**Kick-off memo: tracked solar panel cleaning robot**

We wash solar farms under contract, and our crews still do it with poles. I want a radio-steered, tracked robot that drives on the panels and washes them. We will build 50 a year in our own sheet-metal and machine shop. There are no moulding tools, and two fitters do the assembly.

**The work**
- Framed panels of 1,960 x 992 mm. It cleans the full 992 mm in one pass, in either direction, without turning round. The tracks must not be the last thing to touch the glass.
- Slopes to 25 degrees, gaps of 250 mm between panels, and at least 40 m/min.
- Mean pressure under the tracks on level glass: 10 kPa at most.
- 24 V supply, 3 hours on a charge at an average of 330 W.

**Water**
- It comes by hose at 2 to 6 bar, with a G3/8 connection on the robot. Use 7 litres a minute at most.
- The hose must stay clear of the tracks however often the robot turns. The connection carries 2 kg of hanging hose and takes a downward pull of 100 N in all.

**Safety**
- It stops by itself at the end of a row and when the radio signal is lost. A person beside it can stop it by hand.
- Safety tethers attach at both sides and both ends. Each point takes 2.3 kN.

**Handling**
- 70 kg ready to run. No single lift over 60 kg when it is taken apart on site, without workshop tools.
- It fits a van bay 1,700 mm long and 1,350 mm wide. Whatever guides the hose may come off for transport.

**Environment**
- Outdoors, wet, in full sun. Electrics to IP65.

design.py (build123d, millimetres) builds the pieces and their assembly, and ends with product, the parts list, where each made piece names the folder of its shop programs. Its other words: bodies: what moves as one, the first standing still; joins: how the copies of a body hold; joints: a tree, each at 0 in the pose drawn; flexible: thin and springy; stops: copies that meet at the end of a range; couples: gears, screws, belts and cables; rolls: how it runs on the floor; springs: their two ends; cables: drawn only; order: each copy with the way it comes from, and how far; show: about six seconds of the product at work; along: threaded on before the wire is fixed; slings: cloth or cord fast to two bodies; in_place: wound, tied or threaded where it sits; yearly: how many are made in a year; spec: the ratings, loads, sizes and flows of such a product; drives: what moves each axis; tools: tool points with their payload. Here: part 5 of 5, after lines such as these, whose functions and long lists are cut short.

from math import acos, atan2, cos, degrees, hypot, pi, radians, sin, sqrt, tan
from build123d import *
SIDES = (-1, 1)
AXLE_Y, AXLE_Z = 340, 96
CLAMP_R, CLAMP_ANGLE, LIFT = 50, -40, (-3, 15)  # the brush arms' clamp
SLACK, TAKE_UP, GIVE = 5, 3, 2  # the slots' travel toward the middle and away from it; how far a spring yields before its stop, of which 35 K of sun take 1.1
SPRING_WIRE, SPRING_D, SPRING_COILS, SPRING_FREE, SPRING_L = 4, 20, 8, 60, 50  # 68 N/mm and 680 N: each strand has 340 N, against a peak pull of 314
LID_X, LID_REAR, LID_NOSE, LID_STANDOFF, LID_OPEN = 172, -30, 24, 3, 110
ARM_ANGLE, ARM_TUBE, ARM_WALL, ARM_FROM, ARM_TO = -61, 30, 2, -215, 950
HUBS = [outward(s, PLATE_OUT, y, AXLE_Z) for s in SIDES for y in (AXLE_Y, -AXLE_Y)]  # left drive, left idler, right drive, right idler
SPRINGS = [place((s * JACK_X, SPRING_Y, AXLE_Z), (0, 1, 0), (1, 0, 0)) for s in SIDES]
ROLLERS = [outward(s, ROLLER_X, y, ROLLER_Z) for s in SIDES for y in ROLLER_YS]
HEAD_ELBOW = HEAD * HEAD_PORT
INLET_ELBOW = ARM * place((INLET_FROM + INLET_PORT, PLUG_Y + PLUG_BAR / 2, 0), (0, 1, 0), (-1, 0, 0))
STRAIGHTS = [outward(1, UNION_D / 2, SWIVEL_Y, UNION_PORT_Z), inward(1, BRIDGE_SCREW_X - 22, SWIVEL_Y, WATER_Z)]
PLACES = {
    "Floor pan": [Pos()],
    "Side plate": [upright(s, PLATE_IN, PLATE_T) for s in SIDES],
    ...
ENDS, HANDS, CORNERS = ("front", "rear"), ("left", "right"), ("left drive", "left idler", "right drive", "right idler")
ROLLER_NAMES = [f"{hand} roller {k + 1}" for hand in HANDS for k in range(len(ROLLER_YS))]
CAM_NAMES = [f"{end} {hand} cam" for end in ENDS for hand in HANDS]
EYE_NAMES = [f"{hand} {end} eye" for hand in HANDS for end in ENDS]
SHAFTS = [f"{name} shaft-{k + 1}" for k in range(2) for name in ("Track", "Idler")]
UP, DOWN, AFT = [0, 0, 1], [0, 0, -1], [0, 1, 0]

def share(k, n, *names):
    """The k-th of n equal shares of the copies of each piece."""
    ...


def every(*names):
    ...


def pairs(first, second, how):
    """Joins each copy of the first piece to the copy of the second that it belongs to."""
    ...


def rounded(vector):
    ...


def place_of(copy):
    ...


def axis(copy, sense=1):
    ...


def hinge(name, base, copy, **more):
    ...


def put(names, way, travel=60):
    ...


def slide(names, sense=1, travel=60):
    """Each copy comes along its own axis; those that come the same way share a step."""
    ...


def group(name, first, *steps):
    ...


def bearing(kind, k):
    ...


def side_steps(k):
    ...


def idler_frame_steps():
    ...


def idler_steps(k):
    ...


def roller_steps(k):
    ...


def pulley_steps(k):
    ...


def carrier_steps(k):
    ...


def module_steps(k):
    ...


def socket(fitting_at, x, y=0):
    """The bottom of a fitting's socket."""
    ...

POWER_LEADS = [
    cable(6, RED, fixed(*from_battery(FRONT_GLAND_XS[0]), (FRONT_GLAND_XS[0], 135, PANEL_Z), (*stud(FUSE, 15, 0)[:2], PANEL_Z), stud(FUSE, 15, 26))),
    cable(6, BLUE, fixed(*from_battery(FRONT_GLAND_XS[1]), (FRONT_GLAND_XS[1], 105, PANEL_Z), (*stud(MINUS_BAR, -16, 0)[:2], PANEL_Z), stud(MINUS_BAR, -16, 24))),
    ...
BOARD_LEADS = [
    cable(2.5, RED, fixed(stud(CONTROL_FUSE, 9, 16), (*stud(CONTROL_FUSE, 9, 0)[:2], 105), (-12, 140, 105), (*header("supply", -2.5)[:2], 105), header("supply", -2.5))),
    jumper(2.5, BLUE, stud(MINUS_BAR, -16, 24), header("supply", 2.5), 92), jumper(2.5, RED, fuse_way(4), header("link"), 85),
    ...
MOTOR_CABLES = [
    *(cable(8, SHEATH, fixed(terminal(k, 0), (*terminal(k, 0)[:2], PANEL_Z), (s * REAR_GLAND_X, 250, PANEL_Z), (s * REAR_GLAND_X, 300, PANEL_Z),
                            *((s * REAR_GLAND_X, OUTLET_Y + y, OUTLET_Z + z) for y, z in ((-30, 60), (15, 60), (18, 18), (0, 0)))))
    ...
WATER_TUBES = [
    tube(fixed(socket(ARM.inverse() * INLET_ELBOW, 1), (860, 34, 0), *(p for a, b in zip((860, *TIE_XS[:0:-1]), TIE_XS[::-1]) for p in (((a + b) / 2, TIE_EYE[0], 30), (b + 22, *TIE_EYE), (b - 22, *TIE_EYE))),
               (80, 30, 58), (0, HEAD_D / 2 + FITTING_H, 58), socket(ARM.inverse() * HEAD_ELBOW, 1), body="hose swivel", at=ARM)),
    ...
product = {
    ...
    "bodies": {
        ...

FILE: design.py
        **{corner: [SHAFTS[k]] + share(k, 4, "Hub bearing inner", "Pulley key", "Pulley hub", "Track pulley", "Pulley washer", "Pulley screw, thread lock")
           + (share(k // 2, 2, "Track gearmotor output") if "drive" in corner else []) for k, corner in enumerate(CORNERS)},
        **{name: share(k, len(ROLLER_NAMES), "Roller", "Roller bearing outer") for k, name in enumerate(ROLLER_NAMES)},
        **{name: [copy] for name, copy in zip(CAM_NAMES + EYE_NAMES, every("Height cam", "Eye ring"))},
        **{f"{end} brush height": share(
            k, 2, "Brush arm", "Hood", "Idle end", "Drive end", "Saddle", "Rib", "Saddle rivet", "Rib washer", "Rib nut washer", "Rib bolt", "Rib nut", "Outer skirt", "Inner skirt", "Side strip", "Middle strip",
            "Inner strip", "Skirt screw", "Skirt nut", "Nozzle elbow", "Nozzle tee", "Nozzle", "Feed tee", "Feed tee nut", "Edge sensor", "Sensor screw", "Sensor nut", "Grommet", "Motor bracket", "Motor cradle", "Bracket screw",
            "Bracket nut", "Brush gearmotor", "Motor screw", "Shaft bearing outer", "Brush bearing outer", "Bearing boss", "Boss screw", "Belt case", "Case dowel", "Belt eccentric", "Eccentric nut", "Case plug",
            "Case lid", "Case screw", "Case lid screw", "Brush belt", "Motor cover", "Socket bulkhead", "Shaft bulkhead", "Bulkhead screw", "Cover nut", "Cover screw", "Module socket", "Socket nut", "Module plug") for k, end in enumerate(ENDS)},
        **{f"{end} brush": share(k, 2, "Roller brush", "Drive stub", "Idle stub", "Brush set screw, thread lock", "Idle set screw, thread lock", "Brush bearing inner", "Stub spacer", "Idle washer", "Idle end screw, thread lock")
           + share(2 * k, 4, "Belt pulley", "Belt pulley key", "Belt pulley washer", "Belt pulley screw, thread lock") for k, end in enumerate(ENDS)},
        **{f"{end} brush shaft": share(k, 2, "Brush shaft", "Brush gearmotor output", "Shaft coupling", "Coupling spider", "Coupling key", "Coupling set screw, thread lock", "Shaft bearing inner", "Shaft spacer")
           + share(2 * k + 1, 4, "Belt pulley", "Belt pulley key", "Belt pulley washer", "Belt pulley screw, thread lock") for k, end in enumerate(ENDS)},
        "hose swivel": every("Swivel head", "Head plug", "Swivel bearing inner", "Swivel circlip", "Swivel O-ring", "Head screw", "Hose arm", "Tail plug", "Tail sleeve", "Inlet block", "Arm washer", "Arm bolt, thread lock",
                             "Arm elbow", "Hose coupling", "Cable tie"),
        "lid": every("Lid", "Hinge leaf", "Hinge leaf rivet", "Latch body", "Stay tab", "Latch nut"),
        **{f"{hand} latch": share(k, 2, "Latch knob", "Latch cam", "Latch screw") for k, hand in enumerate(HANDS)},
    },
    # The eyes' nuts and every screw in a tapped hole are set with medium thread lock, but for the knobs and the cases' plugs; the cam screws and the eccentrics' nuts have a nylon patch, and stay adjustable.
    "joins": [
        *pairs("Idle end", "Hood", "weld"), *pairs("Drive end", "Hood", "weld"), *pairs("Rib", "Saddle", "weld"), *pairs("Motor bracket", "Motor cradle", "weld"), *pairs("Switch panel", "Electronics box", "weld"),  # TIG, as are the box's own corners
        *pairs("Hub seal", "Hub", "press"), *([ring, SHAFTS[k // 2], "press"] for k, ring in enumerate(every("Hub bearing inner"))), *pairs("Roller bearing outer", "Roller", "press"),
        *pairs("Pulley hub", "Track pulley", "press"), *pairs("Frame insert", "Side plate", "press"), *pairs("Tub bracket nut", "Tub bracket", "press"), *pairs("Case dowel", "Belt case", "press"),
        *pairs("Shaft bearing outer", "Belt eccentric", "press"), *pairs("Bracket nut", "Motor cradle", "press"),
        *([f"Brush bearing inner-{2 * k + j + 1}", f"{stub}-{k + 1}", "press"] for k in range(2) for j, stub in enumerate(("Drive stub", "Idle stub"))),
        *pairs("Cover nut", "Hood", "press"), *([nut, cover, "press"] for k, cover in enumerate(("Deck-1", "Rear cover-1")) for nut in share(k, 2, "Ear nut")),
        *pairs("Swivel bearing inner", "Swivel head", "press"), *(["Gasket-1", rim_of, "glue"] for rim_of in ("Electronics box-1", "Switch panel-1")), *pairs("Edge clip", "Front member", "clamp"),
        *([copy, "Electronics box-1", "press"] for copy in every("Box stud", "Mounting stud", "Box standoff")), *pairs("Panel standoff", "Switch panel", "press"),
        *pairs("Lid stay", "Stay eye", "crimp"), *pairs("Lid stay", "Stay tab", "crimp"),  # slack, but for the lid's full opening
        *pairs("Cable tie", "Hose arm", "tie"),
        # The strap is looped through the stops' slots and buckled over the battery
        *pairs("Battery stop", "Battery strap", "tie"), ["Battery strap-1", "Battery-1", "tie"],
        # Plugs and key are pushed in, and lock by their own catch, bayonet or ring
        *([plug, "Battery-1", "press"] for plug in every("Plus plug", "Minus plug")), ["Switch key-1", "Main switch-1", "press"], *pairs("Module plug", "Module socket", "press"),
    ],
    "joints": [
        # The springs press the idlers forward into their belts
        {"name": "idler frame", "type": "slide", "on": "frame", "moves": "idler frame", "at": [0, -AXLE_Y, AXLE_Z], "axis": [0, -1, 0], "range": [-GIVE, TAKE_UP]},
        *(hinge(corner, "idler frame" if "idler" in corner else "frame", f"Hub-{k + 1}") for k, corner in enumerate(CORNERS)),
        *(hinge(name, "frame", ring, slack=True) for name, ring in zip(EYE_NAMES, every("Eye ring"))),
        *(hinge(name, "frame", f"Roller-{k + 1}") for k, name in enumerate(ROLLER_NAMES)),
        *(hinge(name, "frame", screw, axis=axis(screw), holds_by=[screw, cam]) for name, screw, cam in zip(CAM_NAMES, every("Cam screw"), every("Height cam"))),
        *(hinge(f"{end} brush height", "frame", f"Pivot bar-{k + 1}", axis=[SIDES[k], 0, 0], range=list(LIFT), after=dict.fromkeys(CAM_NAMES[2 * k:2 * k + 2], 180),
                holds_by=[f"Clamp washer-{2 * k + 1}", f"Brush arm-{3 * k + 1}"]) for k, end in enumerate(ENDS)),
        *(hinge(f"{end} brush", f"{end} brush height", f"Roller brush-{k + 1}") for k, end in enumerate(ENDS)),
        *(hinge(f"{end} brush shaft", f"{end} brush height", f"Brush shaft-{k + 1}") for k, end in enumerate(ENDS)),
        hinge("hose swivel", "frame", "Swivel head-1", axis=UP),
        hinge("lid", "frame", "Hinge leaf-1", range=[0, LID_OPEN], after={"left latch": 90, "right latch": 90, "hose swivel": -ARM_ANGLE}, holds_by="hand"),
        *(hinge(f"{hand} latch", "lid", f"Latch knob-{k + 1}", axis=[0, 0, SIDES[k]], range=[0, 90]) for k, hand in enumerate(HANDS)),
    ],
    "stops": [{"joint": "idler frame", "at": -GIVE, "between": ["Stop sleeve-1", "Spring washer-2"]}, {"joint": "idler frame", "at": TAKE_UP, "between": ["Slide bush-1", "Side plate-1"]}],
    "springs": [{"copy": copy, "from": ["idler frame", rounded(p.position)], "to": ["frame", rounded((p * Pos(0, 0, SPRING_L)).position)]} for copy, p in zip(every("Idler spring"), SPRINGS)],
    "slings": [[stay, "frame", "lid"] for stay in every("Lid stay")],
    "couples": [
        *({"follows": f"{hand} idler", "drive": f"{hand} drive", "between": [f"Track pulley-{2 * k + 2}", f"Track pulley-{2 * k + 1}"], "belt": f"Track belt-{k + 1}"} for k, hand in enumerate(HANDS)),
        *({"follows": name, "drive": CORNERS[k // 5 * 2], "between": [f"Roller-{k + 1}", f"Track pulley-{k // 5 * 2 + 1}"], "belt": f"Track belt-{k // 5 + 1}"} for k, name in enumerate(ROLLER_NAMES)),
        *({"follows": f"{end} brush shaft", "drive": f"{end} brush", "between": [f"Belt pulley-{2 * k + 2}", f"Belt pulley-{2 * k + 1}"], "belt": f"Brush belt-{k + 1}"} for k, end in enumerate(ENDS)),
    ],
    "drives": [
        *({"joint": f"{hand} drive", "by": share(k, 2, "Track gearmotor", "Track gearmotor output"), "rated": 17.5, "peak": 25, "speed": 514, "brake": True} for k, hand in enumerate(HANDS)),
        *({"joint": f"{end} brush", "by": share(k, 2, "Brush gearmotor", "Brush gearmotor output"), "rated": 4.3, "peak": 8, "speed": 1800, "brake": False} for k, end in enumerate(ENDS)),
    ],
    # The pulleys roll on the inside of the belts, whose pads lie on the glass
    "rolls": {"along": [0, -1, 0], "wheels": [[f"{hand} drive", f"Track pulley-{2 * k + 1}"] for k, hand in enumerate(HANDS)]},
    "tools": [{"on": "Hose coupling-1", "at": rounded(PLACES["Hose coupling"][0].position), "payload_kg": 2}],  # the hanging end of the filled hose
    # Supply: 24 V, 52 Ah lithium pack (80 A; all peaks together 64 A) > 70 A fuse > main switch > contactor > fuse block, in 10 mm2; a 20 A fuse to each of the four drivers and back to the minus bar, in 2.5 mm2.
    # Control: 24 V, 2 A from behind the main switch, by a 5 A fuse and 0.75 mm2, to the controller board, which makes the 5 V, 0.6 A rail for itself, the receiver and, each by a 22 ohm thermistor that holds a short to 0.23 A, the edge sensors.
    # Link (3 A fuse of the block): the board charges the drivers through it before it shuts the contactor, and won't start if it is live with the contactor open.
    # Track motors (11 A, 16 A peak): the outer drivers, whose current limit holds them to 25 N m; one cable each carries phases, Hall sensors and brake. Brakes (0.4 A): board outputs, by the drivers' spare terminals.
    # Brush motors (8 A, 15 A peak): the inner drivers; one cable each carries phases, Hall sensors and the edge sensor's three cores to the module's plug.
    # Contactor coil and water valve (0.2 A each): board outputs. The transmitter's stop key, or 0.3 s without its signal, drops contactor and brakes.
    # Edge sensors: without glass ahead the board stops the tracks. The transmitter's override lapses after 300 mm without glass, and works again only when the sensor has seen glass.
    # Stop button: one contact in series with the supply of coil, precharge, brakes and valve; the other gates the drivers' enable lines.
    "cables": [*POWER_LEADS, *BOARD_LEADS, *MOTOR_CABLES, *WATER_TUBES],
    "order": [
        {"put": ["Floor pan-1"]}, *side_steps(0), *idler_frame_steps(), *side_steps(1), *idler_steps(0), *idler_steps(1), *put(every("Hub strut"), UP, 100), *slide(every("Strut screw")),
        *put(["Front member-1"], UP, 140), *put(["Cross member-1"], UP, 140), *slide(every("Frame screw", "Frame grommet", "Edge clip"), 1, 30),
        *(step for k, end in enumerate(ENDS) for step in group(f"{end} pivot", [f"Pivot bar-{k + 1}"], put([f"Brush arm-{2 * k + 1}"], [SIDES[k], 0, 0]), put([f"Brush arm-{2 * k + 2}"], [-SIDES[k], 0, 0]))
          + put([f"@{end} pivot"], [0, SIDES[k], 0], 100)),
        *slide(every("Pivot screw")), *slide(every("Clamp washer"), 1, 20), *slide(every("Clamp knob"), 1, 30),
        *(step for cam, screw in zip(every("Height cam"), every("Cam screw")) for step in slide([cam], 1, 30) + slide([screw], 1, 40)),
        *(step for k in range(len(ROLLERS)) for step in roller_steps(k)),
        *(step for key in every("Pulley key") for step in put([key], rounded(Plane(place_of(key)).x_dir), 20)), *(step for k in range(len(HUBS)) for step in pulley_steps(k)),
        # Each endless track belt is looped round its two pulleys and slid on with them, the idler slack
        *slide(every("Pulley washer")), *slide(every("Pulley screw, thread lock")), {"put": every("Track belt"), "in_place": "wound"}, *carrier_steps(0), *carrier_steps(1),
        *group("swivel", ["Swivel head-1"], put(["Swivel housing-1"], DOWN), put(bearing("Swivel", 1), DOWN), put(["Swivel spacer-1"], DOWN), put(bearing("Swivel", 0), DOWN),
               put(["Swivel circlip-1"], DOWN), put(["Swivel O-ring-1"], DOWN), slide(["Head plug-1"])),
        *group("union", ["Union cap-1"], slide(["Straight fitting-1"])),
        *group("valve", ["Water valve-1"], slide(["Straight fitting-2", "Valve tee-1"])),
        *group("bridge", ["Bridge-1"], put(["@swivel"], UP), put(["@union"], DOWN), slide(every("Swivel screw")), slide(["Arm elbow-1"])),
        *put(["@bridge"], UP, 100), *({"put": share(k, 2, "Bridge leg screw"), "path": [[-30 * s, 0, 0], [0, 100, 0], [0, 0, 120]]} for k, s in enumerate(SIDES)),
        *put(["@valve"], UP), *slide(every("Bridge screw")), *slide(every("Bridge nut"), 1, 20),
        *group("electrics", ["Mounting plate-1"], put(every("Motor driver", "Fuse holder", "Contactor", "Fuse block", "Control fuse", "Bus bar", "Radio receiver", "Standoff"), UP), slide(every("Unit screw"), 1, 80),
               put(["Controller board-1"], UP, 80), slide(every("Board screw"), 1, 80)),
        *group("box", ["Electronics box-1"], put(["Switch panel-1"], [0, 1, 0]), slide(every("Box stud", "Mounting stud", "Box standoff", "Panel standoff"), -1, 20),
               put(["@electrics"], UP, 180), slide(every("Mounting nut"), 1, 180), slide(["Main switch-1"], -1, 30),
               slide(every("Gland", "Aerial", "Breather vent")), slide(["Switch nut-1", *every("Gland nut", "Aerial nut", "Breather nut")], 1, 50), slide(["Switch key-1"])),
        *put(["@box"], UP, 320), *slide(every("Box nut"), 1, 20), *put(["Gasket-1"], UP),
        *group("box lid", ["Box lid-1"], slide(["Emergency stop button-1"]), slide(["Switch nut-2"])), *put(["@box lid"], UP), *slide(every("Box lid screw"), 1, 20),
        *(step for k, hand in enumerate(HANDS) for step in group(f"{hand} bracket", [f"Tub bracket-{k + 1}"], slide([f"Tub bracket nut-{k + 1}"], 1, 20))),
        *group("tub", ["Battery tub-1"], *(put([f"@{hand} bracket"], [s, 0, 0]) + slide(share(k, 2, "Tub rivet")) for k, (hand, s) in enumerate(zip(HANDS, SIDES)))),
        *put(["@tub"], UP, 200), *slide(every("Tub bracket screw"), 1, 30),
        *put(every("Battery stop"), UP, 180), *put(every("Stay eye"), UP, 180), *slide(every("Tub screw"), 1, 180), *slide(every("Tub nut"), 1, 20),
        *put(["Battery-1"], UP, 180), {"put": ["Battery strap-1"], "in_place": "tied"}, *put(every("Plus plug", "Minus plug"), UP),
        *group("rear cover", ["Rear cover-1"], slide(share(1, 2, "Ear nut"), 1, 20)), *put(["@rear cover"], UP, 80),
        *group("lid", ["Lid-1"], put(every("Latch body", "Latch knob"), UP), slide(every("Stay tab")), slide(every("Latch nut")), put(every("Latch cam"), DOWN), slide(every("Latch screw"))),
        *group("deck", ["Deck-1"], slide(share(0, 2, "Ear nut"), 1, 20), [{"put": ["@lid"], "path": [[0, -16, 0], [0, 0, 40]]}], slide(every("Hinge base", "Hinge leaf")),
               slide(every("Hinge base rivet", "Hinge leaf rivet"))),
        # Each stay comes with its rings crimped on, and its tab is fitted with the lid open
        *put(["@deck"], UP, 80), *slide(every("Ear screw"), 1, 30), {"put": every("Lid stay"), "in_place": "threaded"}, *module_steps(0), *module_steps(1),
        *group("arm", ["Hose arm-1"], put(["Tail plug-1", "Tail sleeve-1"], axis("Hose coupling-1", -1), 80), put(["Inlet block-1"], axis("Hose coupling-1"), 110), slide(every("Arm washer")),
               slide(every("Arm bolt, thread lock")), slide(["Arm elbow-2", "Hose coupling-1"]), [{"put": every("Cable tie"), "in_place": "tied"}]),
        *put(["@arm"], UP), *slide(every("Head screw")),
    ],
    "show": [
        {"move": {"roll": 400, "front brush": 1080, "rear brush": -1080, "hose swivel": 35}, "seconds": 2.5, "steady": True},
        {"move": {"roll": 0, "front brush": 2160, "rear brush": -2160, "hose swivel": 100}, "seconds": 2.5, "steady": True},
        {"move": {"front brush height": LIFT[1], "rear brush height": LIFT[1]}, "seconds": 1},
    ],
    "spec": {"grams": 70000, "size": [1190, None, 340], "volts": 24, "watts": 330, "run_hours": 3, "ip": 65, "use": "outdoor, wet",
             "loads": [{"on": "Hose coupling-1", "newtons": 100, "way": DOWN}, *({"on": "Eye ring-4", "newtons": 2300, "way": way} for way in (UP, AFT))],
             "mates": [["Inlet block-1", "G3/8"]],
             # The water's ways through the inlet block and through the rotary union; tubes join them and lead on by the valve to the nozzles.
             "flows": [{"of": "water", "bar": 6, "in": rounded(mouth), "out": rounded(end), "bore": 4}
                       for mouth, end in (((place_of("Hose coupling-1") * Pos(0, 0, 58)).position, socket(INLET_ELBOW, 1)), (socket(HEAD_ELBOW, 1), (STRAIGHTS[0] * Pos(0, 0, 8)).position))]},
}
